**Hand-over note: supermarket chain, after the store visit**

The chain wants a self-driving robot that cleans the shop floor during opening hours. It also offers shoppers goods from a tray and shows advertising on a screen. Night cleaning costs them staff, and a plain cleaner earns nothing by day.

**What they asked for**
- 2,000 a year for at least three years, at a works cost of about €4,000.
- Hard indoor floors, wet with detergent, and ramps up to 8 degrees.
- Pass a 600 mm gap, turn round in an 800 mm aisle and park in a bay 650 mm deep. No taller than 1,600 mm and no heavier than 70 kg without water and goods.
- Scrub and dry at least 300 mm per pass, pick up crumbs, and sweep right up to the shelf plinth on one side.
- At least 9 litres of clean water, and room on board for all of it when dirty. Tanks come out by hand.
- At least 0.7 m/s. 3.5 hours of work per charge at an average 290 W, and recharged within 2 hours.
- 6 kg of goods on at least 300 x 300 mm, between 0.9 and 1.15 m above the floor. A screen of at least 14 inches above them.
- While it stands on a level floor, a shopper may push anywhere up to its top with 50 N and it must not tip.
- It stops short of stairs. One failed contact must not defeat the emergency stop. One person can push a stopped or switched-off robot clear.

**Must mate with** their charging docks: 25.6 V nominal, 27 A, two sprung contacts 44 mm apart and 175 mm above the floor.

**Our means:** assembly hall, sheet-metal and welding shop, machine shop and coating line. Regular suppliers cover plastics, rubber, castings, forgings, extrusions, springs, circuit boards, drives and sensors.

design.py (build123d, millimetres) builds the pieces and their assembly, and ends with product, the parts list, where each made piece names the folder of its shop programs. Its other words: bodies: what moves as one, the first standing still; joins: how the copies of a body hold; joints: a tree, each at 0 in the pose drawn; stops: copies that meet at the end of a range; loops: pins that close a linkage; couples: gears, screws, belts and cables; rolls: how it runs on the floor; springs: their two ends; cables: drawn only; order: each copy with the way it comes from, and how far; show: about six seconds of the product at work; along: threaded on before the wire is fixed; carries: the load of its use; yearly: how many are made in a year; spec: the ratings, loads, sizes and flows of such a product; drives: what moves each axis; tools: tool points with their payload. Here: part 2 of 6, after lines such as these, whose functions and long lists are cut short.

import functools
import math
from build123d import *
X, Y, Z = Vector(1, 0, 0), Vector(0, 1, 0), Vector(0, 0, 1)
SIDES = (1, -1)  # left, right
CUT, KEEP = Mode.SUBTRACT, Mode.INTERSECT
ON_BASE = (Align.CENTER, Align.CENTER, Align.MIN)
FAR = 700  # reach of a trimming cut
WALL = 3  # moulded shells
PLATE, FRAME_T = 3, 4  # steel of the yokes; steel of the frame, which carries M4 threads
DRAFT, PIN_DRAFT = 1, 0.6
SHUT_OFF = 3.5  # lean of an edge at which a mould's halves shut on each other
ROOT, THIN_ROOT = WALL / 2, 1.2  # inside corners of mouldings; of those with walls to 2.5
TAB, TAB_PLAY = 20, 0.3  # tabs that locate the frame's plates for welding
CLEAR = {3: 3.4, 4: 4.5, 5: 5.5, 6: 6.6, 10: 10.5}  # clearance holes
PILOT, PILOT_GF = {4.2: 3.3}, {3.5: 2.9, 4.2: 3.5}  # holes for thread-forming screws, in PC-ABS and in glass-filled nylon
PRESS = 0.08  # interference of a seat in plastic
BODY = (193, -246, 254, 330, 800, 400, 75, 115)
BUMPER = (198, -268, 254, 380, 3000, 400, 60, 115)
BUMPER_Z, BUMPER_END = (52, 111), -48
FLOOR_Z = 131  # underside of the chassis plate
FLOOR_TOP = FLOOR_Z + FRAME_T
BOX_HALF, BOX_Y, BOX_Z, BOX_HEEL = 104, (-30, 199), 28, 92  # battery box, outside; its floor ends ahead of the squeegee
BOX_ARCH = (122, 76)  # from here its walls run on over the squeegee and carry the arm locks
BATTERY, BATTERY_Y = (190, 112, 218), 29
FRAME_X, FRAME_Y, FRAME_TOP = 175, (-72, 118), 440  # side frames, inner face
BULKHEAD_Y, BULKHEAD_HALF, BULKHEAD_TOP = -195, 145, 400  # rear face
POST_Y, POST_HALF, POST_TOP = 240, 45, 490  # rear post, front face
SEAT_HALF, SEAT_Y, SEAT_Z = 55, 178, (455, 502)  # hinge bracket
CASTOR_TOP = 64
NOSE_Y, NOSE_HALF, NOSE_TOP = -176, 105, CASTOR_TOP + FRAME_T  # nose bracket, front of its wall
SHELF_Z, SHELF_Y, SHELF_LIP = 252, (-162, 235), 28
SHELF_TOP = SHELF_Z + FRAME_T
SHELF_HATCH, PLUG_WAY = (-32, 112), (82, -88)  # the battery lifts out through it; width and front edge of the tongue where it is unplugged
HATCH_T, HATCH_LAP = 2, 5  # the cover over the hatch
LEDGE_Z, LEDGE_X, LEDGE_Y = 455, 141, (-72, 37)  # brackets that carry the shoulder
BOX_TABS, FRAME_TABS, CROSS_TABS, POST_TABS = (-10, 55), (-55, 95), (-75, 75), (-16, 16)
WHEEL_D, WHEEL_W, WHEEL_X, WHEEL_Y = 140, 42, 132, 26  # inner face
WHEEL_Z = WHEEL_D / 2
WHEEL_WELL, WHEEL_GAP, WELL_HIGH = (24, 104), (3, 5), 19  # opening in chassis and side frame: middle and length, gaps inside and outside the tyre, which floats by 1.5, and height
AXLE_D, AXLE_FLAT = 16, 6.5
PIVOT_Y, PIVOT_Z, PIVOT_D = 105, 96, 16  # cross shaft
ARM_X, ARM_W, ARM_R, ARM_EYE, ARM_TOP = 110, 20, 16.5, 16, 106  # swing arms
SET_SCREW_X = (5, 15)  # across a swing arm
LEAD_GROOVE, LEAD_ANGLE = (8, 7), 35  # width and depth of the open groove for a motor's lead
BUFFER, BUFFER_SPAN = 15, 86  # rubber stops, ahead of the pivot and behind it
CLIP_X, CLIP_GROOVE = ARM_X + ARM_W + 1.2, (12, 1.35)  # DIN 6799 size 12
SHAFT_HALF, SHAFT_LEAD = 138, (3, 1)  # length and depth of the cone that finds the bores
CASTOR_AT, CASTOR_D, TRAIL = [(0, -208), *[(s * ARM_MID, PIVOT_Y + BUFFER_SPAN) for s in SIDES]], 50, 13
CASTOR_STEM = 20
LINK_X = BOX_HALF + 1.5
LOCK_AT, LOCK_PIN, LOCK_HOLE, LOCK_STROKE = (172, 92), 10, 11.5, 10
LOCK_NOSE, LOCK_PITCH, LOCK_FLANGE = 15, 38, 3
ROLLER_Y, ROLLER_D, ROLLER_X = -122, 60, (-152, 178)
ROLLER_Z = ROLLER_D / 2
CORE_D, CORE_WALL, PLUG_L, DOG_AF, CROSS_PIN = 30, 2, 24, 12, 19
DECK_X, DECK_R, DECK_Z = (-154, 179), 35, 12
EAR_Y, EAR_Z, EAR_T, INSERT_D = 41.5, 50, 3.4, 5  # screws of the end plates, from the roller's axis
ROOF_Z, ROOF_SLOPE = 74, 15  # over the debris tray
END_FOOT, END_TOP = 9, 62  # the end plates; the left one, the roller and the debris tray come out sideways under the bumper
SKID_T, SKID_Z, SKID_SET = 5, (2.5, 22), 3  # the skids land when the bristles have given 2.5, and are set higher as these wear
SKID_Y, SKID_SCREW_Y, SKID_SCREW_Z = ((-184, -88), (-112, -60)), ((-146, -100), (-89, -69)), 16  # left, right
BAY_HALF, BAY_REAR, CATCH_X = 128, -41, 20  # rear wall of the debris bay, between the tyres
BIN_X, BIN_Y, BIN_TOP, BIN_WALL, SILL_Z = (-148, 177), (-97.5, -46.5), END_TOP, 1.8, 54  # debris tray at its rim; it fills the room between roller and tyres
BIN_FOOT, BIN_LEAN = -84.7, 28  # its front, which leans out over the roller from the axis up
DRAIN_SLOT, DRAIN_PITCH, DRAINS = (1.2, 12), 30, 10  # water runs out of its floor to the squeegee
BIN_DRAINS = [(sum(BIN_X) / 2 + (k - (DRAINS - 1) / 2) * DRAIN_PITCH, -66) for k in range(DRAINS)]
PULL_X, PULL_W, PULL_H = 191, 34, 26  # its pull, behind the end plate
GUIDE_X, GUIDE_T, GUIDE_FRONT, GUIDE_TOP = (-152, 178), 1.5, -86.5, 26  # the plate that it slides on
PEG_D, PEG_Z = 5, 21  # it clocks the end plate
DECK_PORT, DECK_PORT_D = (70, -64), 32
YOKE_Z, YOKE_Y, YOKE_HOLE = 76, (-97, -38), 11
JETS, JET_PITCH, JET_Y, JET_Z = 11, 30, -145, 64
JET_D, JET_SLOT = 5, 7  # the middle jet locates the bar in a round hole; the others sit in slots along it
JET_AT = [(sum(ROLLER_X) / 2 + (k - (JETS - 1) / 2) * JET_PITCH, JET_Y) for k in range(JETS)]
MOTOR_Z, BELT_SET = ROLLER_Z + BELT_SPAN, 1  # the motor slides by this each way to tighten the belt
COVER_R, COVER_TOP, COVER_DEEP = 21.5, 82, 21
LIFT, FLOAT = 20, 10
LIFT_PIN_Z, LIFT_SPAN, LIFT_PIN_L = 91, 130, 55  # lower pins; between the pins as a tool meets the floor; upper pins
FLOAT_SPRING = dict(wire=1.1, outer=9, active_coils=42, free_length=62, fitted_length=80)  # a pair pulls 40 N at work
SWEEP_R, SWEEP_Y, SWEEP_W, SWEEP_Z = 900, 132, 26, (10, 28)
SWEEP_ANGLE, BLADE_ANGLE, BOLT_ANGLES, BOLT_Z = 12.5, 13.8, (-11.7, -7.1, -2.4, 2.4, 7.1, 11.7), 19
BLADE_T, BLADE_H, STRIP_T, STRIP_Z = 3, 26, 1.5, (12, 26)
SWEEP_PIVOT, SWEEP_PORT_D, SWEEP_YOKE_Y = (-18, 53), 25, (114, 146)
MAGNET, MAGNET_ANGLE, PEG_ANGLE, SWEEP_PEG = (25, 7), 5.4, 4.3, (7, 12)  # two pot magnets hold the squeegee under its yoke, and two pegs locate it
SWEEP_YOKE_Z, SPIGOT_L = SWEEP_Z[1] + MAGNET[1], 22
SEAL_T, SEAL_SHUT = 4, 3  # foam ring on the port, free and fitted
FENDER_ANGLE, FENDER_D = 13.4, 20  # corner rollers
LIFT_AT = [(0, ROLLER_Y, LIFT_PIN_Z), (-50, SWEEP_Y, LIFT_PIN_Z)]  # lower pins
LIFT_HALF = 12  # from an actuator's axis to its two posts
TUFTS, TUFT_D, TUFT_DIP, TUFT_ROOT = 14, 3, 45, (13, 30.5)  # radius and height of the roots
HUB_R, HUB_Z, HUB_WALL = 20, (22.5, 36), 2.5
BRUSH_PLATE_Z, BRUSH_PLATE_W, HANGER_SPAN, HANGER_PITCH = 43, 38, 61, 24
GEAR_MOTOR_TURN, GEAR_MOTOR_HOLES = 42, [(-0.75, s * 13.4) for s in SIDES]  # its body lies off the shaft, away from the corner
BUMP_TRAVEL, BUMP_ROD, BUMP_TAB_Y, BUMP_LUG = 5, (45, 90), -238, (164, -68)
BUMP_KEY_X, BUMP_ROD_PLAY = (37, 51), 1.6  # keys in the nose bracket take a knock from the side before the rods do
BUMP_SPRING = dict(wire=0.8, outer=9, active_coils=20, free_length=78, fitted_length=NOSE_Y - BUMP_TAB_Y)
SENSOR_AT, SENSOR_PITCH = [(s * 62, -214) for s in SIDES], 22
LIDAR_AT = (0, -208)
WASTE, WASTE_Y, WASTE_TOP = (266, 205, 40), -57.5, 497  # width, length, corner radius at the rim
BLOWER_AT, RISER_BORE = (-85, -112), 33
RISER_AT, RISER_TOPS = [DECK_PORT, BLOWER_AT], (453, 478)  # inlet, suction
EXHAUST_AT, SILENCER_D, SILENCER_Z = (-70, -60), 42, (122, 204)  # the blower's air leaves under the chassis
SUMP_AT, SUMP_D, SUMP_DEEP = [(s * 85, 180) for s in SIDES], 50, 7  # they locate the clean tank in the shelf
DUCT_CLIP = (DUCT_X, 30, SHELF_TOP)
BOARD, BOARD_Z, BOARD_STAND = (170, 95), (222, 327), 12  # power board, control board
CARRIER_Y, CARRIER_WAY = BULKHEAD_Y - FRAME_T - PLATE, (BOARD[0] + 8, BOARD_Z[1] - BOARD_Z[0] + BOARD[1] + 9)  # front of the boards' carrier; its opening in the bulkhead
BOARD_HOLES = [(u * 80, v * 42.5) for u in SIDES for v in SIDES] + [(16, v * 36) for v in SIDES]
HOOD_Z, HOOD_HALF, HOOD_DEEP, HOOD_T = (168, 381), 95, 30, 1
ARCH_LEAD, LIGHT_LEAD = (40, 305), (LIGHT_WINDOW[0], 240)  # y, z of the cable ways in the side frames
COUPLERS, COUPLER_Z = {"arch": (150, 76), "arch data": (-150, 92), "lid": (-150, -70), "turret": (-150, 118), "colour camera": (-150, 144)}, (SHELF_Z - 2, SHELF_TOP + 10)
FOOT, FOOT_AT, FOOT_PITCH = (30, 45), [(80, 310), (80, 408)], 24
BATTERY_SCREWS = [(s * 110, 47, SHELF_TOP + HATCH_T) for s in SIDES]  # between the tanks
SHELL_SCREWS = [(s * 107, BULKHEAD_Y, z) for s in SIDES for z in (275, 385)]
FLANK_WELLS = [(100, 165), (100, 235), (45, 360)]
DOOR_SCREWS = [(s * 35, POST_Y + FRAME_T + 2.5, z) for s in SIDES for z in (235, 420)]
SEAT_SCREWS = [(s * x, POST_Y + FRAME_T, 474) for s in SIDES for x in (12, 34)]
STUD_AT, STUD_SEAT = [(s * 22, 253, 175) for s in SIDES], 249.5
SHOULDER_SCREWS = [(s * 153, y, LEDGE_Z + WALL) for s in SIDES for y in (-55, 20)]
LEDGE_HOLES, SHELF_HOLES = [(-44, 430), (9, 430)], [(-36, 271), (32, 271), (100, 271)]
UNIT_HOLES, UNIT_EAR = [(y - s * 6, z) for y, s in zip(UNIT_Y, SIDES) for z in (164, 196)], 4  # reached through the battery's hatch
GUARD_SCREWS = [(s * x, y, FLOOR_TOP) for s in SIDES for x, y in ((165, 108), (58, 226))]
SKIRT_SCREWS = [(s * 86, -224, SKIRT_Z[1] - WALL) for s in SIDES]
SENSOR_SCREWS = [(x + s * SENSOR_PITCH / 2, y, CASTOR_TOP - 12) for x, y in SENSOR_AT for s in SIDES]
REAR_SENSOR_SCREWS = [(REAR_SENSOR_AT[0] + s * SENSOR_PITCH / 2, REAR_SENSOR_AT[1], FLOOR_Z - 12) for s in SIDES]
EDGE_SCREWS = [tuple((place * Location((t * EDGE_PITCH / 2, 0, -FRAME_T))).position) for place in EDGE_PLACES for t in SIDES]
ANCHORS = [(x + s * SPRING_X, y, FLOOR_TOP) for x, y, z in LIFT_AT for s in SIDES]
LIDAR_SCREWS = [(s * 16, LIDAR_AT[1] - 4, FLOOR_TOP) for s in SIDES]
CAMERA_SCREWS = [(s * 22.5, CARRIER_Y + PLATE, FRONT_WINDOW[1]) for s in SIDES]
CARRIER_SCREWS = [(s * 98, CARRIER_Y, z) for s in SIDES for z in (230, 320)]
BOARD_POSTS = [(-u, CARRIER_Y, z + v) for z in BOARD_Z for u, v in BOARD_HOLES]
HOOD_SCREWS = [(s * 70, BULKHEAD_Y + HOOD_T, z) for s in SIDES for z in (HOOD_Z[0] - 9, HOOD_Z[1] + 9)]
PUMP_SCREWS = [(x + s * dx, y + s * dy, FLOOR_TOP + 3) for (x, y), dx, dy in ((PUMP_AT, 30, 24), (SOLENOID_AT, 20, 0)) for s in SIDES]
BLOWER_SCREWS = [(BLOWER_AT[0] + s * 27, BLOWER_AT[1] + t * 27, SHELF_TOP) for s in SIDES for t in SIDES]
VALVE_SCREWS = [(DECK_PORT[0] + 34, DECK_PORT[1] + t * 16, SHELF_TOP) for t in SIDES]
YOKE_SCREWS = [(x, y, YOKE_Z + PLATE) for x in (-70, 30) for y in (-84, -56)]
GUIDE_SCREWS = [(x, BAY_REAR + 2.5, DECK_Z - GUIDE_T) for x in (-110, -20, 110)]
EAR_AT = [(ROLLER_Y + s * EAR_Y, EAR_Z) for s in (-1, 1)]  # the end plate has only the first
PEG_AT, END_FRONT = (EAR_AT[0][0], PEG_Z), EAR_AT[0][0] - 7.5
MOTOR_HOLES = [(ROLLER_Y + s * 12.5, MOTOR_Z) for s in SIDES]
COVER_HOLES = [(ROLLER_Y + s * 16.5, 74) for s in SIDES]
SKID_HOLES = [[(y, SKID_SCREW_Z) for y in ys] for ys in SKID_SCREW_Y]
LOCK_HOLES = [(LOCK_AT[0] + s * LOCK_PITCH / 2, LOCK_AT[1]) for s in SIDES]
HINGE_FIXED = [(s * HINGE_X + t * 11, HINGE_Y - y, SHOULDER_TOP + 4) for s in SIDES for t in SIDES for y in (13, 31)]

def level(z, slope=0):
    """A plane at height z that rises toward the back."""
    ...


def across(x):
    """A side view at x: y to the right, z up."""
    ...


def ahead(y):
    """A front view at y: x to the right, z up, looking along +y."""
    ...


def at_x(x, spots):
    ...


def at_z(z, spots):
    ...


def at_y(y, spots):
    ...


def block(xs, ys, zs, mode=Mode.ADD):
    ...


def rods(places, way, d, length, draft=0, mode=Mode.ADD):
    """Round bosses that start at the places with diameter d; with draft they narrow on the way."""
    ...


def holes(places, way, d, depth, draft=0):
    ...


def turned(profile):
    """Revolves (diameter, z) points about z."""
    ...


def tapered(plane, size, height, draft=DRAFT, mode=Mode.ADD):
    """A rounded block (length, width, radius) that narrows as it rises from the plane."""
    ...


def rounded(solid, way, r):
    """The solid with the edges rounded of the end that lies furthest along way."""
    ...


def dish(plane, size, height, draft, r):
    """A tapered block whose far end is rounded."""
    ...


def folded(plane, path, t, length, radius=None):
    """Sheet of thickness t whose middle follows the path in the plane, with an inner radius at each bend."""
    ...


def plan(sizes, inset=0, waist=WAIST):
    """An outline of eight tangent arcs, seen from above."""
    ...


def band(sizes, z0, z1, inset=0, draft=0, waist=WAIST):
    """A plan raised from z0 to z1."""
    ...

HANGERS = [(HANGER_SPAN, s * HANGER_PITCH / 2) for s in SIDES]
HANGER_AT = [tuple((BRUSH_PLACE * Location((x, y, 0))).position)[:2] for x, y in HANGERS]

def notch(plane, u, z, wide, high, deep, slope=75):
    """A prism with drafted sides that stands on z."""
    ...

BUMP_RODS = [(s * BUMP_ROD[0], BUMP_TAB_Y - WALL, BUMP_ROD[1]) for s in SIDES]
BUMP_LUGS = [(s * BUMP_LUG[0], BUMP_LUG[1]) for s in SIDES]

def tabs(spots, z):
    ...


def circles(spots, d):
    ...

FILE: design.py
def plan_of(places):
    return [(p[0], p[1]) for p in places]


def front_of(places):
    return [(p[0], p[2]) for p in places]


LIFT_POSTS, POST_TAB_Y = [(x + side * (LIFT_HALF + FRAME_T / 2), y, s) for (x, y, z), s in zip(LIFT_AT, SIDES) for side in SIDES], 30  # x, y, the way of the tab
FLOOR_WAYS = [(117, 92), (-117, 92), (38, -156), (-128, -168), (0, LIDAR_AT[1] - 14), (-62, -186), (62, -186), (-76, 200), (78, LOCK_AT[0]), (-78, LOCK_AT[0])]  # for cables and the water tube


def make_chassis_plate():
    slot = (FRAME_T + TAB_PLAY, TAB + TAB_PLAY)
    with BuildPart() as plate:
        with BuildSketch(level(FLOOR_Z)):
            add(plan(BODY, 6))
            with Locations((0, BATTERY_Y)):
                RectangleRounded(BATTERY[0] + 5, BATTERY[1] + 4, 3, mode=CUT)
            with Locations(*[(s * (WHEEL_X + (WHEEL_W + WHEEL_GAP[1] - WHEEL_GAP[0]) / 2), WHEEL_WELL[0]) for s in SIDES]):
                RectangleRounded(WHEEL_W + sum(WHEEL_GAP), WHEEL_WELL[1], 3, mode=CUT)
            with Locations((-96, ROLLER_Y - 2)):  # the roller's motor rises into this
                RectangleRounded(126, 40, 6, mode=CUT)
            with Locations(*[(s * (BOX_HALF - PLATE / 2), y) for s in SIDES for y in BOX_TABS]):
                Rectangle(PLATE + TAB_PLAY, slot[1], mode=CUT)
            with Locations(*[(s * (FRAME_X + FRAME_T / 2), y) for s in SIDES for y in FRAME_TABS], *[(x, y + s * POST_TAB_Y) for x, y, s in LIFT_POSTS]):
                Rectangle(*slot, mode=CUT)
            with Locations(*[(x, y) for x in CROSS_TABS for y in (BULKHEAD_Y - FRAME_T / 2, NOSE_Y + FRAME_T / 2)], *[(x, POST_Y + FRAME_T / 2) for x in POST_TABS]):
                Rectangle(*slot[::-1], mode=CUT)
            with Locations(*[(x, y - s * 12) for (x, y, z), s in zip(LIFT_AT, SIDES)]):  # the actuators come up through these
                RectangleRounded(2 * LIFT_HALF, 58, 5, mode=CUT)
            circles([DECK_PORT], 50)
            circles([(0, SWEEP_Y)], 40)
            circles([EXHAUST_AT], SILENCER_D + 2)
            circles(FLOOR_WAYS[:4], 20)
            circles(FLOOR_WAYS[4:], 10)
            circles(plan_of(GUARD_SCREWS), CLEAR[4])
            circles(plan_of(LIDAR_SCREWS), CLEAR[3])
            circles(plan_of(PUMP_SCREWS + ANCHORS) + BUMP_LUGS, 4)
            circles(plan_of(REAR_SENSOR_SCREWS), 3)
        extrude(amount=FRAME_T)
    return plate.part


def make_battery_box():
    x, z = BOX_HALF - PLATE / 2, BOX_Z + PLATE / 2
    with BuildPart() as box:
        folded(ahead(BOX_Y[1]), [(-x, FLOOR_TOP), (-x, z), (x, z), (x, FLOOR_TOP)], PLATE, BOX_Y[1] - BOX_Y[0])
        with BuildSketch(across(-BOX_HALF)):
            Polygon((BOX_Y[0], BOX_Z), (BOX_HEEL, BOX_Z), (BOX_HEEL, 56), BOX_ARCH, (BOX_Y[1], BOX_ARCH[1]), (BOX_Y[1], FLOOR_Z), (BOX_Y[0], FLOOR_Z), align=None)
            tabs(BOX_TABS, FLOOR_Z)
            circles([(PIVOT_Y, PIVOT_Z)], PIVOT_D)
            circles([SWEEP_PIVOT], 5)
            circles([LOCK_AT], LOCK_NOSE + 0.3)
            circles(LOCK_HOLES, 4)
        extrude(amount=2 * BOX_HALF, mode=KEEP)
    return box.part


FOOT_HOLES = [(y, z + s * FOOT_PITCH / 2) for y, z in FOOT_AT for s in SIDES]


FRAME_WAYS = [ARCH_LEAD, LIGHT_LEAD]


def make_side_frame():
    with BuildPart() as frame:
        with BuildSketch(across(0)) as side:
            with Locations((sum(FRAME_Y) / 2, FLOOR_TOP)):
                Rectangle(FRAME_Y[1] - FRAME_Y[0], FRAME_TOP - FLOOR_TOP, align=(Align.CENTER, Align.MIN))
            fillet(side.vertices().group_by(Axis.Y)[-1], 6)
            tabs(FRAME_TABS, FLOOR_TOP)
            with Locations((-15, 350)):
                RectangleRounded(64, 104, 15, mode=CUT)
            with Locations((WHEEL_WELL[0], FLOOR_TOP)):  # it arches over the tyre
                RectangleRounded(WHEEL_WELL[1], 2 * WELL_HIGH, 14, mode=CUT)
            circles(FOOT_HOLES, CLEAR[6])
            circles(LEDGE_HOLES + SHELF_HOLES, CLEAR[4])
            circles(FLANK_WELLS + UNIT_HOLES, 4)
            circles(FRAME_WAYS, 16)
        extrude(amount=FRAME_T)
    return frame.part


BULKHEAD_WAYS = [(-104, 190), (-104, 368)]


def make_bulkhead():
    with BuildPart() as wall:
        with BuildSketch(ahead(BULKHEAD_Y)) as face:
            with Locations((0, FLOOR_TOP)):
                Rectangle(2 * BULKHEAD_HALF, BULKHEAD_TOP - FLOOR_TOP, align=(Align.CENTER, Align.MIN))
            fillet(face.vertices().group_by(Axis.Y)[-1], 6)
            tabs(CROSS_TABS, FLOOR_TOP)
            with Locations((0, sum(BOARD_Z) / 2)):
                RectangleRounded(*CARRIER_WAY, 4, mode=CUT)
            circles(front_of(SHELL_SCREWS), CLEAR[4])
            circles(front_of(HOOD_SCREWS + CARRIER_SCREWS), 4)
            circles(BULKHEAD_WAYS, 16)
        extrude(amount=FRAME_T)
    return wall.part


def make_board_carrier():
    """With the front shell off, it comes out forward with both boards and the lower depth camera."""
    with BuildPart() as carrier:
        with BuildSketch(ahead(CARRIER_Y + PLATE)):
            with Locations((0, sum(BOARD_Z) / 2)):
                RectangleRounded(CARRIER_WAY[0] + 8, CARRIER_WAY[1] + 8, 6)
            with Locations(*[(0, z) for x, y, z in CARRIER_SCREWS[:2]]):
                SlotCenterToCenter(2 * CARRIER_SCREWS[0][0], 16)
            circles(front_of(CARRIER_SCREWS), CLEAR[4])
            circles(front_of(CAMERA_SCREWS), CLEAR[3])
            circles(front_of(BOARD_POSTS), 4.2)
        extrude(amount=PLATE)
    return carrier.part


def make_rear_post():
    with BuildPart() as post:
        with BuildSketch(ahead(POST_Y + FRAME_T)) as face:
            with Locations((0, FLOOR_TOP)):
                Rectangle(2 * POST_HALF, POST_TOP - FLOOR_TOP, align=(Align.CENTER, Align.MIN))
            fillet(face.vertices().group_by(Axis.Y)[-1], 6)
            tabs(POST_TABS, FLOOR_TOP)
            with Locations((0, STUD_AT[0][2] + 17)):  # for the charge studs, the release switch and their cables
                RectangleRounded(62, 62, 6, mode=CUT)
            circles(front_of(DOOR_SCREWS), 4)
            circles(front_of(SEAT_SCREWS), CLEAR[4])
        extrude(amount=FRAME_T)
    return post.part


def make_hinge_bracket():
    y, z = POST_Y - FRAME_T / 2, SEAT_Z[1] - FRAME_T / 2
    with BuildPart() as bracket:
        folded(across(-SEAT_HALF), [(SEAT_Y, z), (y, z), (y, SEAT_Z[0])], FRAME_T, 2 * SEAT_HALF)
        holes(at_y(POST_Y, SEAT_SCREWS), -Y, 4, FRAME_T)
        holes(at_z(SEAT_Z[1], HINGE_FIXED), -Z, 4, FRAME_T)
    return bracket.part


NOSE_WAYS = [(x, y + 17, CASTOR_TOP) for x, y in SENSOR_AT]


def make_nose_bracket():
    """Its front edge follows the bumper's wall, which it stops."""
    y, z = NOSE_Y + FRAME_T / 2, CASTOR_TOP + FRAME_T / 2
    wall = WALL + (NOSE_TOP - BUMPER_Z[0]) * math.tan(math.radians(DRAFT))
    with BuildPart() as nose:
        folded(across(-NOSE_HALF), [(BUMPER[1], z), (y, z), (y, FLOOR_Z)], FRAME_T, 2 * NOSE_HALF)
        add(Location((0, BUMP_TRAVEL, 0)) * band(BUMPER, 0, FLOOR_TOP, wall), mode=KEEP)
        with BuildSketch(ahead(NOSE_Y + FRAME_T)):
            tabs(CROSS_TABS, FLOOR_Z)
        extrude(amount=FRAME_T)
        holes(at_y(NOSE_Y, BUMP_RODS), Y, 4, FRAME_T)
        holes(at_z(CASTOR_TOP, CASTOR_AT[:1]), Z, CLEAR[10], FRAME_T)
        holes(at_z(CASTOR_TOP, SKIRT_SCREWS + HANGER_AT), Z, 4, FRAME_T)
        holes(at_z(CASTOR_TOP, SENSOR_SCREWS + EDGE_SCREWS), Z, CLEAR[3], FRAME_T)
        for s in SIDES:  # slots for the bumper's keys
            block([s * (x - t * 0.4) for x, t in zip(BUMP_KEY_X, (-1, 1))], (BUMPER[1], BUMP_TAB_Y + BUMP_TRAVEL + 0.5), (CASTOR_TOP, NOSE_TOP), CUT)
        holes(NOSE_WAYS, Z, 10, FRAME_T)
    return nose.part


def make_lift_post():
    low = LIFT_PIN_Z + LIFT_SPAN - FLOOR_TOP
    top = low + 2 * FLOAT + 9
    with BuildPart() as post:
        with BuildSketch(across(0)) as side:
            Polygon((-20, 0), (POST_TAB_Y + 12, 0), (11, top), (-11, top), align=None)
            fillet(side.vertices().group_by(Axis.Y)[-1], 6)
            with Locations((POST_TAB_Y, 0)):
                Rectangle(TAB, FRAME_T, align=(Align.CENTER, Align.MAX))
            with Locations((0, low + FLOAT)):
                SlotOverall(2 * FLOAT + 6, 6.3, rotation=90, mode=CUT)
        extrude(amount=FRAME_T / 2, both=True)
    return post.part


def battery_hatch(lap=0):
    for wide, (front, rear) in ((BATTERY[0] + 6, SHELF_HATCH), (PLUG_WAY[0], (PLUG_WAY[1], 0))):
        with Locations((0, (front + rear) / 2)):
            RectangleRounded(wide + 2 * lap, rear - front + 2 * lap, 6 + lap)


def make_shelf():
    x, z = FRAME_X - 0.3 - FRAME_T / 2, SHELF_Z + FRAME_T / 2
    with BuildPart() as shelf:
        with BuildSketch(level(SHELF_Z)):
            add(plan(BODY, 16))
            with Locations((0, sum(SHELF_Y) / 2)):
                Rectangle(2 * (x - 2.5 * FRAME_T), SHELF_Y[1] - SHELF_Y[0], mode=KEEP)
            with Locations((160, 150), (-160, -110), (160, -110)):  # ways for the water tube and cables
                RectangleRounded(44, 44, 8, mode=CUT)
        extrude(amount=FRAME_T)
        folded(ahead(FRAME_Y[1] - 6), [(-x, SHELF_TOP + SHELF_LIP), (-x, z), (x, z), (x, SHELF_TOP + SHELF_LIP)], FRAME_T, FRAME_Y[1] - FRAME_Y[0] - 12)
        with BuildSketch(level(SHELF_Z)):
            battery_hatch()
        extrude(amount=FRAME_T, mode=CUT)
        holes(at_x(-FRAME_X, SHELF_HOLES), X, 4, 2 * FRAME_X)
        holes(at_z(SHELF_Z, RISER_AT), Z, RISER_BORE + 2, FRAME_T)
        holes(at_z(SHELF_Z, SUMP_AT), Z, SUMP_D + 5, FRAME_T)
        holes([*BLOWER_SCREWS, *VALVE_SCREWS, DUCT_CLIP], -Z, CLEAR[4], FRAME_T)
        holes(at_z(SHELF_Z, BATTERY_SCREWS), Z, 4, FRAME_T)
        holes(at_z(SHELF_Z, COUPLERS.values()), Z, 16, FRAME_T)
    return shelf.part


def make_battery_cover():
    """It holds the battery down and keeps spilt water off it; the clean tank stands on its tail."""
    with BuildPart() as cover:
        with BuildSketch(level(SHELF_TOP)):
            battery_hatch(HATCH_LAP)
            with Locations((0, SUMP_AT[0][1] - 30)):
                RectangleRounded(100, 120, 10)
            with Locations((0, BATTERY_SCREWS[0][1])):
                SlotCenterToCenter(2 * BATTERY_SCREWS[0][0], 14)
            circles(plan_of(BATTERY_SCREWS), CLEAR[4])
        extrude(amount=HATCH_T)
    return cover.part


def make_shoulder_bracket():
    middle, web, top = sum(LEDGE_Y) / 2, FRAME_X - FRAME_T / 2, LEDGE_Z - FRAME_T / 2
    with BuildPart() as bracket:
        folded(ahead(LEDGE_Y[1] - middle), [(LEDGE_X, top), (web, top), (web, LEDGE_Z - 35)], FRAME_T, LEDGE_Y[1] - LEDGE_Y[0])
        holes([(FRAME_X, y - middle, z) for y, z in LEDGE_HOLES], -X, 4, FRAME_T)
        holes([(x, y - middle, LEDGE_Z) for x, y, z in SHOULDER_SCREWS[:2]], -Z, 4, FRAME_T)
    return bracket.part


def make_splash_hood():
    y0, y1 = BULKHEAD_Y + HOOD_T / 2, BULKHEAD_Y + HOOD_DEEP - HOOD_T / 2
    low, high = HOOD_Z
    with BuildPart() as hood:
        folded(across(-HOOD_HALF), [(y0, low - 17), (y0, low), (y1, low), (y1, high), (y0, high), (y0, high + 17)], HOOD_T, 2 * HOOD_HALF)
        holes(HOOD_SCREWS, -Y, CLEAR[4], HOOD_T)
    return hood.part


def make_board():
    with BuildPart() as board:
        with BuildSketch():
            RectangleRounded(*BOARD, 3)
            circles(BOARD_HOLES, 3.2)
        extrude(amount=1.6)
    return board.part


def make_power_board():
    return make_board()


def make_control_board():
    return make_board()


STUD_PROFILE = [(0, 3), (17, 3), (18, 2.5), (18, 0), (6, 0), (6, -15.4), (4.8, -16), (0, -16)]


def make_charge_stud():
    with BuildPart() as stud:
        turned(STUD_PROFILE)
    return stud.part


# ================================================================ running gear
ARM_REACH = (PIVOT_Y - WHEEL_Y, PIVOT_Z - WHEEL_Z)
CASTOR_SEAT = (ARM_REACH[0] + BUFFER_SPAN, CASTOR_TOP - WHEEL_Z, ARM_W / 2)
BUFFER_SEATS = [(ARM_REACH[0] - s * BUFFER_SPAN, ARM_TOP - WHEEL_Z, ARM_W / 2) for s in SIDES]
LOCK_SEAT = (LOCK_AT[0] - WHEEL_Y, LOCK_AT[1] - WHEEL_Z)
CASTOR_THREAD, BUFFER_THREAD, LEAD_REACH = CASTOR_STEM + 2, 12, 70


def swing_arm_outline():
    """About the axle; it arches over the squeegee."""
    (pivot, up), (castor, seat, middle), top = ARM_REACH, CASTOR_SEAT, ARM_TOP - WHEEL_Z
    arch = up - ARM_EYE - 2
    with BuildSketch() as outline:
        Polygon((-ARM_R - 7, -ARM_R), (20, -ARM_R), (pivot - 17, arch), (castor - 44, arch), (castor - 22, seat), (castor + ARM_R, seat), (castor + ARM_R, top),
                (pivot + 17, top), (pivot + 9, up + ARM_EYE), (pivot - 9, up + ARM_EYE), (pivot - 17, top), (-ARM_R - 7, top), align=None)
        fillet(outline.vertices(), 9)
    return outline.face()


def make_swing_arm():
    wide, deep = LEAD_GROOVE
    with BuildPart() as arm:
        extrude(swing_arm_outline(), ARM_W, dir=Z)
        holes([(0, 0, 0)], Z, AXLE_D, ARM_W)
        holes([(*ARM_REACH, 0)], Z, PIVOT_D + 2, ARM_W)
        holes([(*LOCK_SEAT, 0)], Z, LOCK_HOLE, ARM_W)
        chamfer(arm.edges().filter_by(GeomType.CIRCLE).filter_by(lambda e: e.is_closed and e.center().Z % ARM_W < 0.01), 0.4)
        with Locations(*[Location((0, 0, z), (0, 0, LEAD_ANGLE)) for z in (0, ARM_W)]):  # the lead drops in as the axle slides home; a groove in each face, so that left and right are alike
            Box(LEAD_REACH, wide, 2 * deep, align=(Align.MIN, Align.CENTER, Align.CENTER), mode=CUT)
        holes([(0, 0, z) for z in SET_SCREW_X], -Y, 6, ARM_R)
        holes([CASTOR_SEAT], Y, 10, CASTOR_THREAD)
        holes([CASTOR_SEAT], Y, 8.5, CASTOR_THREAD + 3)
        holes(BUFFER_SEATS, -Y, 4, BUFFER_THREAD)
        holes(BUFFER_SEATS, -Y, 3.3, BUFFER_THREAD + 2)
    return arm.part


SHAFT_END = [(PIVOT_D - 2 * SHAFT_LEAD[1], SHAFT_HALF), (PIVOT_D - 0.04, SHAFT_HALF - SHAFT_LEAD[0])]


def make_cross_shaft():
    with BuildPart() as shaft:
        turned([(0, -SHAFT_HALF), *[(d, -z) for d, z in SHAFT_END], *SHAFT_END[::-1], (0, SHAFT_HALF)])
        with BuildSketch(Plane.XZ):
            with Locations(*[(CLIP_GROOVE[0] / 2, s * (CLIP_X + CLIP_GROOVE[1] / 2)) for s in SIDES]):
                Rectangle(3, CLIP_GROOVE[1], align=(Align.MIN, Align.CENTER))
        revolve(axis=Axis.Z, mode=CUT)
    return shaft.part


def coil(spring, hook=0):
    with Locations((0, 0, hook)):
        for d, mode in ((spring["outer"], Mode.ADD), (spring["outer"] - 2 * spring["wire"], CUT)):
            Cylinder(d / 2, spring["fitted_length"] - 2 * hook, align=ON_BASE, mode=mode)


def make_float_spring():
    wire, outer, length = (FLOAT_SPRING[size] for size in ("wire", "outer", "fitted_length"))
    r = (outer - wire) / 2
    with BuildPart() as spring:
        coil(FLOAT_SPRING, 2 * r)
        for z, way in ((r, 1), (length - r, -1)):  # hooks
            with BuildSketch(Plane.XZ):
                with Locations((0, z)):
                    Circle(outer / 2)
                    Circle(outer / 2 - wire, mode=CUT)
                    with Locations((r, way * r)):
                        Rectangle(2 * r, 2 * r, mode=CUT)
                    with Locations((-r, way * r * 0.6)):
                        Rectangle(wire, 1.2 * r)
            extrude(amount=wire / 2, both=True)
        Cylinder(outer, length, align=ON_BASE, mode=KEEP)  # it ends at the middle of the wire
    return spring.part


def make_bumper_spring():
    with BuildPart() as spring:
        coil(BUMP_SPRING)
    return spring.part


# ================================================================ brush deck
def trough(inset, xs):
    """A tunnel round the roller's front, whose roof runs on along a tangent and over the debris tray."""
    r, low, top = DECK_R - inset, DECK_Z - (1 if inset else 0), ROOF_Z - inset
    lean, rise = math.radians(DRAFT), math.radians(ROOF_SLOPE)
    side, middle, crest = ((ROLLER_Y - r * math.cos(a), ROLLER_Z + r * math.sin(a)) for a in (lean, math.pi / 4, math.pi / 2 - rise))
    rear, eave = BIN_Y[1] - 0.5 - inset, END_TOP + 0.6
    with BuildPart() as arch:
        with BuildSketch(across(xs[0])) as section:
            with BuildLine():
                ThreePointArc(side, middle, crest)
                Polyline(crest, (crest[0] + (top - crest[1]) / math.tan(rise), top), (rear - (top - eave) / 3, top), (rear, eave), (rear, low), (side[0] - (side[1] - low) * math.tan(lean), low), side)
            make_face()
            fillet(section.vertices().group_by(Axis.Y)[-1].sort_by(Axis.X)[-1], ROOT + WALL - inset)
        extrude(amount=xs[1] - xs[0], dir=X)
    return arch.part


def bay(inset):
    front = ROLLER_Y + DECK_R
    return dish(Plane((0, (front + BAY_REAR) / 2, DECK_Z)), (2 * (BAY_HALF - inset), BAY_REAR - front - 2 * inset, 7 - inset), ROOF_Z - DECK_Z - inset, DRAFT, ROOT + WALL - inset)


def tray_way():
    """Open to the back where the tyres are, and clear of the barb and the gate on the debris tray."""
    wide, high = 50, END_TOP + 0.6 - DECK_Z
    with BuildPart() as way:
        add(notch(across(DECK_X[0] - 1), BAY_REAR - WALL + 0.4 - wide / 2, DECK_Z, wide, high, FAR, 90 - DRAFT))
        add([notch(ahead(0), s * (BAY_HALF - 7 + FAR / 2), DECK_Z, FAR, high, -sum(BIN_Y) / 2, 90 - SHUT_OFF) for s in SIDES])  # the ends of the bay's rear wall lean
    return way.part


def brush_relief():
    """The side brush sweeps in under this corner, also when the deck sinks."""
    high, lean = 24, 15
    with BuildPart() as relief:
        add(notch(across(DECK_X[0] - PLATE - 1), ROLLER_Y - 66, 0, 200, high, FAR, lean))
        split(bisect_by=Plane((DECK_X[0] + 50, 0, high), z_dir=X.rotate(Axis.Y, -lean)), keep=Keep.BOTTOM)
    return relief.part


def flange(x, way, ys, zs):
    """A wall for an end plate's screw, inside the face at x; it thins from the first height to the second."""
    ends = []
    for z, less in zip(zs, (0, 0.5)):
        t = EAR_T - (z - EAR_Z) * math.copysign(math.tan(math.radians(PIN_DRAFT)), zs[1] - zs[0])
        with BuildSketch(level(z)) as end:
            with Locations((x + way * t / 2, sum(ys) / 2)):
                Rectangle(t, ys[1] - ys[0] - 2 * less)
        ends.append(end.sketch.face())
    loft(ends, ruled=True)


def tunnel():
    """The roller's room; a wall closes it over the end plate."""
    x, low = DECK_X[1], END_TOP + 0.6
    with BuildPart() as room:
        add(trough(WALL, (DECK_X[0] - 1, x + 2 * WALL)))
        with BuildSketch(ahead(0)):
            Polygon((x - 0.05, low), (FAR, low), (FAR, ROOF_Z), (x - 0.3, ROOF_Z), align=None)
        extrude(amount=FAR, mode=CUT)
        fillet(room.edges().filter_by(lambda e: low + 0.1 < e.center().Z and x - 1 < e.center().X < x), ROOT)
    return room.part


def make_deck_housing():
    under = ROOF_Z - WALL
    with BuildPart() as housing:
        add(trough(0, (DECK_X[0], DECK_X[1] + WALL - 0.2)))
        block((DECK_X[1], FAR), (-FAR, 0), (0, END_TOP + 0.6), CUT)
        add(bay(0))
        for x, s in zip(DECK_X, SIDES):
            flange(x, s, (END_FRONT, ROLLER_Y), (DECK_Z, EAR_Z + 8))
        rods(at_x(DECK_X[1], [PEG_AT]), X, PEG_D, PLATE - 0.3, 3)
        rods(at_z(DECK_Z, GUIDE_SCREWS), Z, 7.6, 13, DRAFT)
        tapered(Plane((GUIDE_SCREWS[1][0], GUIDE_SCREWS[1][1] + 2.6, DECK_Z)), (5.6, 2.8, 0.5), 4)  # flat for the mould's gate
        rods(at_z(under + 1, [DECK_PORT]), Z, DECK_PORT_D + 0.6, 29, PIN_DRAFT)
        fillet(housing.edges(Select.NEW), THIN_ROOT)
        rods(at_z(JET_Z, JET_AT), -Z, JET_SLOT + 4, 18, -DRAFT)
        fillet(housing.edges(Select.NEW), THIN_ROOT)
        add([tunnel(), bay(WALL), tray_way(), brush_relief()], mode=CUT)
        flange(DECK_X[0], 1, [EAR_AT[1][0] + s * 9 for s in (-1, 1)], (under + 1, EAR_Z - 8))
        for way, length in ((Z, YOKE_Z - under - 1), (-Z, under - BIN_TOP)):  # bosses for the yoke
            rods(at_z(under + 1, YOKE_SCREWS), way, 8.6, length, DRAFT)
        tapered(Plane((CATCH_X, BIN_Y[1] + 1.9, under + 1)), (3.4, 3.6, 1.6), BIN_TOP - 5 - under)  # the debris tray's barb snaps behind this rib
        holes(at_z(DECK_Z, GUIDE_SCREWS), Z, PILOT_GF[3.5], 13, PIN_DRAFT)
        holes(at_z(under - 1, [DECK_PORT]), Z, DECK_PORT_D - 4.2, 42, PIN_DRAFT)
        holes(at_z(YOKE_Z, YOKE_SCREWS), -Z, PILOT_GF[4.2] + 0.1, YOKE_HOLE, PIN_DRAFT)
        for k, (x, y) in enumerate(JET_AT):
            if k == JETS // 2:
                holes([(x, y, JET_Z)], -Z, JET_D, 20)
            else:
                tapered(Plane((x, y, JET_Z - 16)), (JET_SLOT, JET_D, JET_D / 2 - 0.5), 16, -PIN_DRAFT, CUT)
        holes(at_x(DECK_X[0], EAR_AT), X, INSERT_D, 4)
        holes(at_x(DECK_X[1], EAR_AT[:1]), -X, INSERT_D, 4)
    return housing.part


BIN_PLANE = Plane((sum(BIN_X) / 2, sum(BIN_Y) / 2, BIN_TOP))
BIN_GATE = (CATCH_X + 12, BIN_Y[1], BIN_TOP)  # on the rear rim, off the floor that it slides on


def bin_front(inset):
    """Foot, knee and top of the debris tray's front."""
    lean = math.radians(BIN_LEAN)
    y, z = BIN_FOOT + inset, ROLLER_Z + inset * math.tan(lean / 2)
    return [(y + z * math.tan(math.radians(DRAFT)), 0), (y, z), (y - (BIN_TOP - z) * math.tan(lean), BIN_TOP)]


def bin_room(inset):
    with BuildPart() as room:
        tapered(BIN_PLANE, (BIN_X[1] - BIN_X[0] - 2 * inset, BIN_Y[1] - BIN_Y[0] - 2 * inset, 4.5 - inset), DECK_Z + inset - BIN_TOP)
        with BuildSketch(across(BIN_X[0])):
            Polygon(*bin_front(inset), (ROLLER_Y, BIN_TOP), (ROLLER_Y, 0), align=None)
        extrude(amount=BIN_X[1] - BIN_X[0], mode=CUT)
        chamfer(room.edges().group_by(Axis.Z)[0], 1.2)
    return room.part


def bin_sill():
    return notch(ahead(BIN_Y[0] + 6), sum(BIN_X) / 2, SILL_Z, BIN_X[1] - BIN_X[0] - 16, 20, 8, 95)  # the roller throws dirt in over it

def make_debris_tray():
    """A drawer: with the deck down, a finger behind its pull draws it out."""
    y = BIN_DRAINS[0][1]
    with BuildPart() as tray:
        add(bin_room(0))
        block((BIN_X[1] - 1, PULL_X), (y - PULL_W / 2, y + PULL_W / 2), (BIN_TOP - 2.4, BIN_TOP))
        tapered(Plane((PULL_X - 1.4, y, BIN_TOP - 1)), (2.8, PULL_W, 1), -PULL_H)
        with BuildSketch(level(BIN_TOP)):  # barb; it rides over a round rib each way
            Polygon(*[(CATCH_X + along, BIN_Y[1] + out) for along, out in ((-9, -0.5), (0.1, -0.5), (-1.9, 1.5), (-2.9, 1.5))], align=None)
        extrude(amount=-3)
        tapered(Plane(BIN_GATE), (7, 3, 0.5), -2)  # flat for the mould's gate
        add([bin_room(BIN_WALL), bin_sill()], mode=CUT)
        with BuildSketch(level(DECK_Z)):
            with Locations(*BIN_DRAINS):
                SlotOverall(DRAIN_SLOT[1], DRAIN_SLOT[0], rotation=90)
        extrude(amount=BIN_WALL, mode=CUT)
    return tray.part


def make_tray_guide():
    """The debris tray slides on it, and its front carries the lip."""
    y, z = GUIDE_FRONT + GUIDE_T / 2, DECK_Z - GUIDE_T / 2
    with BuildPart() as guide:
        folded(across(GUIDE_X[0]), [(y, GUIDE_TOP), (y, z), (GUIDE_SCREWS[0][1] + 4.5, z)], GUIDE_T, GUIDE_X[1] - GUIDE_X[0])
        holes(GUIDE_SCREWS, Z, 4, GUIDE_T)
        holes(at_z(DECK_Z, BIN_DRAINS), -Z, DRAIN_SLOT[1] + 2, GUIDE_T)
    return guide.part


def make_end_plate():
    """The yellow wing screw alone frees it, and opens the whole tunnel; the roller's load goes into the wall over it."""
    foot, knee, top = bin_front(-1)
    with BuildPart() as plate:
        with BuildSketch(across(DECK_X[1])) as side:
            Polygon((END_FRONT, END_FOOT), (knee[0], END_FOOT), knee, top, (END_FRONT, END_TOP), align=None)
            fillet(side.vertices(), 5)
            circles([(ROLLER_Y, ROLLER_Z), EAR_AT[0]], CLEAR[4])
            circles([PEG_AT], PEG_D + 0.3)
            circles(SKID_HOLES[0], 4)
        extrude(amount=PLATE)
    return plate.part


def skid(k, x, nose):
    """nose: how far its top starts behind its tip."""
    (front, rear), (sole, top) = SKID_Y[k], SKID_Z
    with BuildPart() as shoe:
        with BuildSketch(across(x)) as side:
            Polygon((front + 12, sole), (rear - 6, sole), (rear, sole + 4), (rear, top), (front + nose, top), (front, sole + 5), align=None)
            fillet(side.vertices(), 2)
            with Locations(*[(y, z - SKID_SET / 2) for y, z in SKID_HOLES[k]]):
                SlotCenterToCenter(SKID_SET, CLEAR[4], rotation=90, mode=CUT)
        extrude(amount=SKID_T)
    return shoe.part


def make_left_skid():
    return skid(0, DECK_X[1] + PLATE, 4)


def make_right_skid():
    return skid(1, DECK_X[0] - PLATE - SKID_T, 15)  # it lies behind the belt cover, clear of the side brush


def cover_outline(inset=0):
    with Locations((ROLLER_Y, (ROLLER_Z + COVER_TOP) / 2)):
        SlotCenterToCenter(COVER_TOP - ROLLER_Z, 2 * (COVER_R - inset), rotation=90)


DRIVE_SEAT = 21.99  # tight on an F608 bearing


def make_drive_plate():
    with BuildPart() as plate:
        with BuildSketch(across(DECK_X[0] - PLATE)):
            with Locations((END_FRONT, END_FOOT)):
                RectangleRounded(BIN_Y[1] - 3 - END_FRONT, ROOF_Z - 2 - END_FOOT, 8, align=Align.MIN)
            cover_outline()
            circles(EAR_AT, CLEAR[4])
            circles(SKID_HOLES[1], 4)
            circles([(ROLLER_Y, ROLLER_Z)], DRIVE_SEAT)
            for spots, d in (([(ROLLER_Y, MOTOR_Z)], 14.4), (MOTOR_HOLES, CLEAR[3])):
                with Locations(*spots):
                    SlotCenterToCenter(2 * BELT_SET, d, rotation=90, mode=CUT)
            circles(COVER_HOLES, 3)
        extrude(amount=PLATE)
        add(brush_relief(), mode=CUT)
    return plate.part


def belt_cover_room(inset):
    with BuildPart() as room:
        for deep, less in ((0, 0), (COVER_DEEP - inset, 0.3)):
            with BuildSketch(across(DECK_X[0] - PLATE - deep)):
                cover_outline(inset + less)
        loft(ruled=True)
    return rounded(room.part, -X, THIN_ROOT if inset else ROOT)


def make_belt_cover():
    seat = DECK_X[0] - PLATE
    with BuildPart() as cover:
        add(belt_cover_room(0))
        add(belt_cover_room(2), mode=CUT)
        rods(at_x(seat, COVER_HOLES), -X, 7, COVER_DEEP - 1, -PIN_DRAFT)
        holes(at_x(seat, COVER_HOLES), -X, CLEAR[3] + 0.4, COVER_DEEP, PIN_DRAFT)
    return cover.part


def make_deck_yoke():
    x, z, eye = LINK_X + PLATE / 2, YOKE_Z + PLATE / 2, PIVOT_D / 2 + 6
    with BuildPart() as yoke:
        folded(ahead(PIVOT_Y + eye), [(-x, PIVOT_Z + eye + 1), (-x, z), (x, z), (x, PIVOT_Z + eye + 1)], PLATE, PIVOT_Y + eye - YOKE_Y[0])
        with BuildSketch(across(-FAR / 2)) as side:
            Polygon((YOKE_Y[0], YOKE_Z), (YOKE_Y[1], YOKE_Z), (YOKE_Y[1], PIVOT_Z - 11), (PIVOT_Y + eye, PIVOT_Z - eye + 0.5), (PIVOT_Y + eye, PIVOT_Z + eye),
                    (YOKE_Y[1] - 20, PIVOT_Z + 11), (YOKE_Y[0], PIVOT_Z), align=None)
            fillet(side.vertices().group_by(Axis.X)[-1], 12)
            circles([(PIVOT_Y, PIVOT_Z)], PIVOT_D + 2)
        extrude(amount=FAR, mode=KEEP)
        with BuildSketch(level(YOKE_Z)):  # tongue for the lift
            with Locations((LIFT_AT[0][0] - 7, ROLLER_Y + 5)):
                RectangleRounded(44, 50, 5)
        extrude(amount=PLATE)
        holes(at_z(YOKE_Z, [DECK_PORT]), Z, DECK_PORT_D + 8, PLATE)
        holes(YOKE_SCREWS, -Z, CLEAR[4], PLATE)
        lug_slot(LIFT_AT[0], YOKE_Z)
    return yoke.part


LUG_X, LUG_TAB = -8.5, 12  # a lug's outer face, from its actuator's axis


def lug_slot(pin, z):
    with Locations((pin[0] + LUG_X + PLATE / 2, pin[1], z)):
        Box(PLATE + TAB_PLAY, LUG_TAB + TAB_PLAY, PLATE, align=ON_BASE, mode=CUT)


def lift_lug(yoke_z):
    """About its pin."""
    high = LIFT_PIN_Z - yoke_z - PLATE
    with BuildPart() as lug:
        with BuildSketch(across(LUG_X)) as side:
            with Locations((0, -high)):
                Rectangle(22, high + 9, align=(Align.CENTER, Align.MIN))
                fillet(side.vertices().group_by(Axis.Y)[-1], 7)
                Rectangle(LUG_TAB, PLATE - 0.2, align=(Align.CENTER, Align.MAX))
            Circle(6.2 / 2, mode=CUT)
        extrude(amount=PLATE)
    return lug.part


def make_lift_lug():
    return lift_lug(YOKE_Z)


def make_squeegee_lug():
    return lift_lug(SWEEP_YOKE_Z)


CORE_L = ROLLER_X[1] - ROLLER_X[0] - 6
PLUG_D = CORE_D - 2 * CORE_WALL - 0.25  # slides into the drawn tube, and is pinned there
PLUG_OUTSIDE = [(CORE_D - 1, 0), (CORE_D, 0.5), (CORE_D, 2), (PLUG_D, 2), (PLUG_D, PLUG_L - 1), (PLUG_D - 2, PLUG_L)]
CORE_PINS = [(0, CORE_D / 2, z) for z in (CROSS_PIN - 2, CORE_L + 2 - CROSS_PIN)]


def make_roller_core():
    with BuildPart() as core:
        Cylinder(CORE_D / 2, CORE_L, align=ON_BASE)
        Cylinder(CORE_D / 2 - CORE_WALL, CORE_L, align=ON_BASE, mode=CUT)
        holes(CORE_PINS, -Y, 3, CORE_D)
    return core.part


DOG_FUNNEL = [(20, 0), (DOG_AF, 4)]  # it finds the dog as the roller slides in


def make_drive_plug():
    with BuildPart() as plug:
        turned([*DOG_FUNNEL[::-1], *PLUG_OUTSIDE, (DOG_AF, PLUG_L)])
        with BuildSketch():
            RegularPolygon(DOG_AF / 2 + 0.1, 6, major_radius=False)
        extrude(amount=PLUG_L, mode=CUT)
        holes([(0, CORE_D / 2, CROSS_PIN)], -Y, 3, CORE_D)
    return plug.part


IDLE_BORE = [(22.8, 0), (22 - PRESS, 0.4), (22 - PRESS, 7), (18, 7), (18, PLUG_L)]  # seat of a 608 bearing


def make_idle_plug():
    with BuildPart() as plug:
        turned(PLUG_OUTSIDE + IDLE_BORE[::-1])
        holes([(0, CORE_D / 2, CROSS_PIN)], -Y, 3, CORE_D)
    return plug.part


DOG_L, DOG_SHANK, DOG_FLAT = 16, 22.8, 15.8
DOG_GROOVE = (6, 0.75, -21)  # DIN 6799 size 6, behind the pulley
DOG_PROFILE = [(7, -DOG_SHANK), (8, 0.5 - DOG_SHANK), (8, 0), (11, 0), (11, 1), (15, 1), (15, DOG_L - 2), (11, DOG_L)]


def make_roller_dog():
    with BuildPart() as dog:
        with BuildSketch():
            RegularPolygon(DOG_AF / 2, 6, major_radius=False)
        extrude(amount=DOG_L)
        extrude(dog.faces().sort_by(Axis.Z)[0], DOG_SHANK)
        with BuildPart(mode=KEEP):
            turned([(0, -DOG_SHANK), *DOG_PROFILE, (0, DOG_L)])
        block((-5, 5), (3.5, 5), (-DOG_SHANK, DOG_FLAT - DOG_SHANK), CUT)
        with BuildSketch(Plane.XZ):
            with Locations((DOG_GROOVE[0] / 2, DOG_GROOVE[2])):
                Rectangle(2, DOG_GROOVE[1], align=(Align.MIN, Align.MAX))
        revolve(axis=Axis.Z, mode=CUT)
    return dog.part


PIN_PROFILE = [(11, 0), (11, 2), (7.98, 2), (7.98, 13), (6, 14)]


def make_roller_pin():
    with BuildPart() as pin:
        turned([(0, 0), *PIN_PROFILE, (0, 14)])
        holes([(0, 0, 0)], Z, 4, 14)
    return pin.part


# ================================================================ squeegee
def on_sweep(radius, angle, z):
    """A place on the squeegee's arc, from its centre."""
    return Vector(radius * math.sin(math.radians(angle)), radius * math.cos(math.radians(angle)), z)


def arc_bar(section, angle, mode=Mode.ADD, r=0):
    """Sweeps (radius, z) points along the squeegee's arc, angle to each side; r rounds the upper corners."""
    with BuildSketch(Plane((0, 0, 0), x_dir=on_sweep(1, angle, 0), z_dir=on_sweep(1, angle + 90, 0))) as profile:
        Polygon(*section, align=None)
        if r:
            fillet(profile.vertices().group_by(Axis.Y)[-1], r)
    revolve(profile.sketch, Axis.Z, 2 * angle, mode=mode)


def bolt_holes():
    for angle in BOLT_ANGLES:
        holes([on_sweep(SWEEP_R - 30, angle, BOLT_Z)], on_sweep(1, angle, 0), CLEAR[4], 60)


def sweep_channel(inset):
    low, top = SWEEP_Z[0], SWEEP_Z[1] - inset
    near, far = SWEEP_R - SWEEP_W / 2 + inset, SWEEP_R + SWEEP_W / 2 - inset
    with BuildPart() as channel:
        arc_bar([(near, low), (far, low), (far - 0.2, top), (near + 0.2, top)], SWEEP_ANGLE + 1, r=ROOT if inset == WALL else 0)
        for s in SIDES:
            split(bisect_by=Plane(on_sweep(SWEEP_R, s * (SWEEP_ANGLE - math.degrees(inset / SWEEP_R)), low), z_dir=on_sweep(1, s * (SWEEP_ANGLE + 90), 0.02 if inset else -0.02)), keep=Keep.BOTTOM)
        if inset == WALL:
            ends = channel.faces().sort_by(Axis.X)
            fillet([edge for end in (ends[0], ends[-1]) for edge in end.edges() if edge.center().Z > low + 1], THIN_ROOT)
    return channel.part


FENDER_AT = [on_sweep(SWEEP_R, s * FENDER_ANGLE, SWEEP_Z[1] - WALL) for s in SIDES]
MAGNET_AT, PEGS_AT = ([on_sweep(SWEEP_R, s * angle, SWEEP_Z[1]) for s in SIDES] for angle in (MAGNET_ANGLE, PEG_ANGLE))


def squeegee_moulding():
    low, top = SWEEP_Z
    with BuildPart() as body:
        add(sweep_channel(0))
        add(sweep_channel(WALL), mode=CUT)
        for angle in BOLT_ANGLES:  # a rib on each side of a bolt takes its pull
            for s in SIDES:
                tapered(Plane(on_sweep(SWEEP_R, angle + s * 0.25, BOLT_Z - 4), x_dir=on_sweep(1, angle, 0), z_dir=Z), (SWEEP_W - WALL, 1.8, 0.6), top - BOLT_Z + 2, -DRAFT)
        rods([(0, SWEEP_R, top - 1)], Z, SWEEP_PORT_D + 0.3, MAGNET[1] - SEAL_SHUT + 1, PIN_DRAFT)
        holes([(0, SWEEP_R, top - WALL - 1)], Z, SWEEP_PORT_D - 5.5, 12, PIN_DRAFT)
        rods(PEGS_AT, Z, *SWEEP_PEG, 3)
        holes([p - Z * WALL for p in PEGS_AT], Z, 3.4, SWEEP_PEG[1], 2)
        rods(MAGNET_AT, -Z, 8.6, 13, DRAFT)
        holes(MAGNET_AT, -Z, PILOT_GF[4.2] - 0.1, 13, -PIN_DRAFT)
        with BuildSketch(level(top)):  # lugs for the corner rollers
            for s in SIDES:
                SlotCenterPoint(tuple(on_sweep(SWEEP_R, s * (FENDER_ANGLE - 0.7), 0))[:2], tuple(on_sweep(SWEEP_R, s * FENDER_ANGLE, 0))[:2], 16)
        extrude(amount=-WALL)
        holes(FENDER_AT, Z, CLEAR[5], WALL)
    return body.part


def make_squeegee_body():
    """With the yoke lifted, a push on one end tips it off its magnets, and it slides out sideways to be rinsed or rebladed."""
    with BuildPart() as body:
        add(squeegee_moulding())
        bolt_holes()
    return body.part


BLADE_R = (SWEEP_R - SWEEP_W / 2 - BLADE_T, SWEEP_R + SWEEP_W / 2)  # inner radius, front and rear
STRIP_R = (BLADE_R[0] - STRIP_T, BLADE_R[1] + BLADE_T)
NOTCH_ANGLES, NOTCH = (-9, -6, -3, 0, 3, 6, 9), (6, 5)  # they let water in under the front blade


def curved_strip(radius, t, zs, angle):
    arc_bar([(radius, zs[0]), (radius + t, zs[0]), (radius + t, zs[1]), (radius, zs[1])], angle)
    bolt_holes()


def make_front_blade():
    with BuildPart() as blade:
        curved_strip(BLADE_R[0], BLADE_T, (0, BLADE_H), BLADE_ANGLE)
        with Locations(*[Location(on_sweep(BLADE_R[0], angle, 0), (0, 0, -angle)) for angle in NOTCH_ANGLES]):
            Box(NOTCH[0], 4 * BLADE_T, 2 * NOTCH[1], mode=CUT)
    return blade.part


def make_rear_blade():
    with BuildPart() as blade:
        curved_strip(BLADE_R[1], BLADE_T, (0, BLADE_H), BLADE_ANGLE)
    return blade.part


def make_front_strip():
    with BuildPart() as strip:
        curved_strip(STRIP_R[0], STRIP_T, STRIP_Z, SWEEP_ANGLE)
    return strip.part


def make_rear_strip():
    with BuildPart() as strip:
        curved_strip(STRIP_R[1], STRIP_T, STRIP_Z, SWEEP_ANGLE)
    return strip.part


def make_squeegee_yoke():
    x, low = LINK_X + PLATE / 2, SWEEP_YOKE_Z
    (front, rear), (y, z) = SWEEP_YOKE_Y, SWEEP_PIVOT
    with BuildPart() as yoke:
        folded(ahead(rear), [(-x, z + 10), (-x, low + PLATE / 2), (x, low + PLATE / 2), (x, z + 10)], PLATE, rear - y + 9)
        with BuildSketch(across(-FAR / 2)) as side:
            Polygon((rear, low), (rear, z + 5), (y - 9, z + 9), (y - 9, z - 9), (front, z - 9), (front, low), align=None)
            fillet(side.vertices().group_by(Axis.X)[0], 8)
            circles([SWEEP_PIVOT], 8)
        extrude(amount=FAR, mode=KEEP)
        holes([(0, SWEEP_Y, low)], Z, SWEEP_PORT_D - 5, PLATE)
        holes([(p.X, p.Y + SWEEP_Y - SWEEP_R, low) for p in PEGS_AT], Z, CLEAR[6], PLATE)
        lug_slot(LIFT_AT[1], low)
    return yoke.part


def make_hose_spigot():
    with BuildPart() as spigot:
        Cylinder(SWEEP_PORT_D / 2, SPIGOT_L, align=ON_BASE)
        Cylinder(SWEEP_PORT_D / 2 - 2, SPIGOT_L, align=ON_BASE, mode=CUT)
    return spigot.part


FENDER_PROFILE = [(6.2, 0), (FENDER_D - 2, 0), (FENDER_D, 1), (FENDER_D, 10.5), (FENDER_D - 2, 11.5), (6.2, 11.5)]


def make_corner_roller():
    with BuildPart() as roller:
        turned(FENDER_PROFILE)
    return roller.part


# ================================================================ side brush
def make_motor_plate():
    with BuildPart() as plate:
        with BuildSketch(level(BRUSH_PLATE_Z)):
            with Locations((HANGER_SPAN / 2, 0)):
                SlotCenterToCenter(HANGER_SPAN, BRUSH_PLATE_W)
            circles([(0, 0)], 12.3)
            with Locations(Location((0, 0, 0), GEAR_MOTOR_TURN)):
                circles(GEAR_MOTOR_HOLES, CLEAR[3])
            circles(HANGERS, CLEAR[4])
        extrude(amount=PLATE)
    return plate.part


def d_bore(z, depth, d=6, flat=2.5):
    with BuildSketch(level(z)) as bore:
        Circle(d / 2)
        with Locations((0, flat)):
            Rectangle(d, d, align=(Align.CENTER, Align.MIN), mode=CUT)
    extrude(bore.sketch, depth, mode=CUT)


TUFT_PLACES = [Location((0, 0, 0), (0, 0, 360 * k / TUFTS)) * Location((TUFT_ROOT[0], 0, TUFT_ROOT[1]), (0, 90 + TUFT_DIP, 0)) for k in range(TUFTS)]


def hub_room(inset):
    """A bowl whose slope stands square to the tufts."""
    (low, top), slope = HUB_Z, 6.5
    r, z = HUB_R - inset, low + slope + 0.4 * inset
    return [(0, low + inset), (2 * (r - z + low + inset), low + inset), (2 * r - 0.3, z), (2 * r, top), (0, top)]


def hub_moulding():
    low, top = HUB_Z
    with BuildPart() as hub:
        turned(hub_room(0))
        with BuildPart(mode=CUT):
            turned(hub_room(HUB_WALL))
        rods([(0, 0, low + 1)], Z, 11.3, 7.5, DRAFT)
        d_bore(low + HUB_WALL, top)
        holes([(0, 0, low)], Z, CLEAR[3], 3)
    return hub.part


def make_brush_hub():
    with BuildPart() as hub:
        add(hub_moulding())
        with Locations(*TUFT_PLACES):
            Cylinder(TUFT_D / 2, 12, align=ON_BASE, mode=CUT)
    return hub.part


# ================================================================ tanks and ducts
WASTE_PLANE = Plane((0, WASTE_Y, WASTE_TOP))
WASTE_FLOOR = SHELF_TOP + 3  # on feet that clear the screw heads
WASTE_FEET = [(x, WASTE_Y + y) for x, y in ((112, 42), (-112, 42), (100, -72), (-40, -80))]
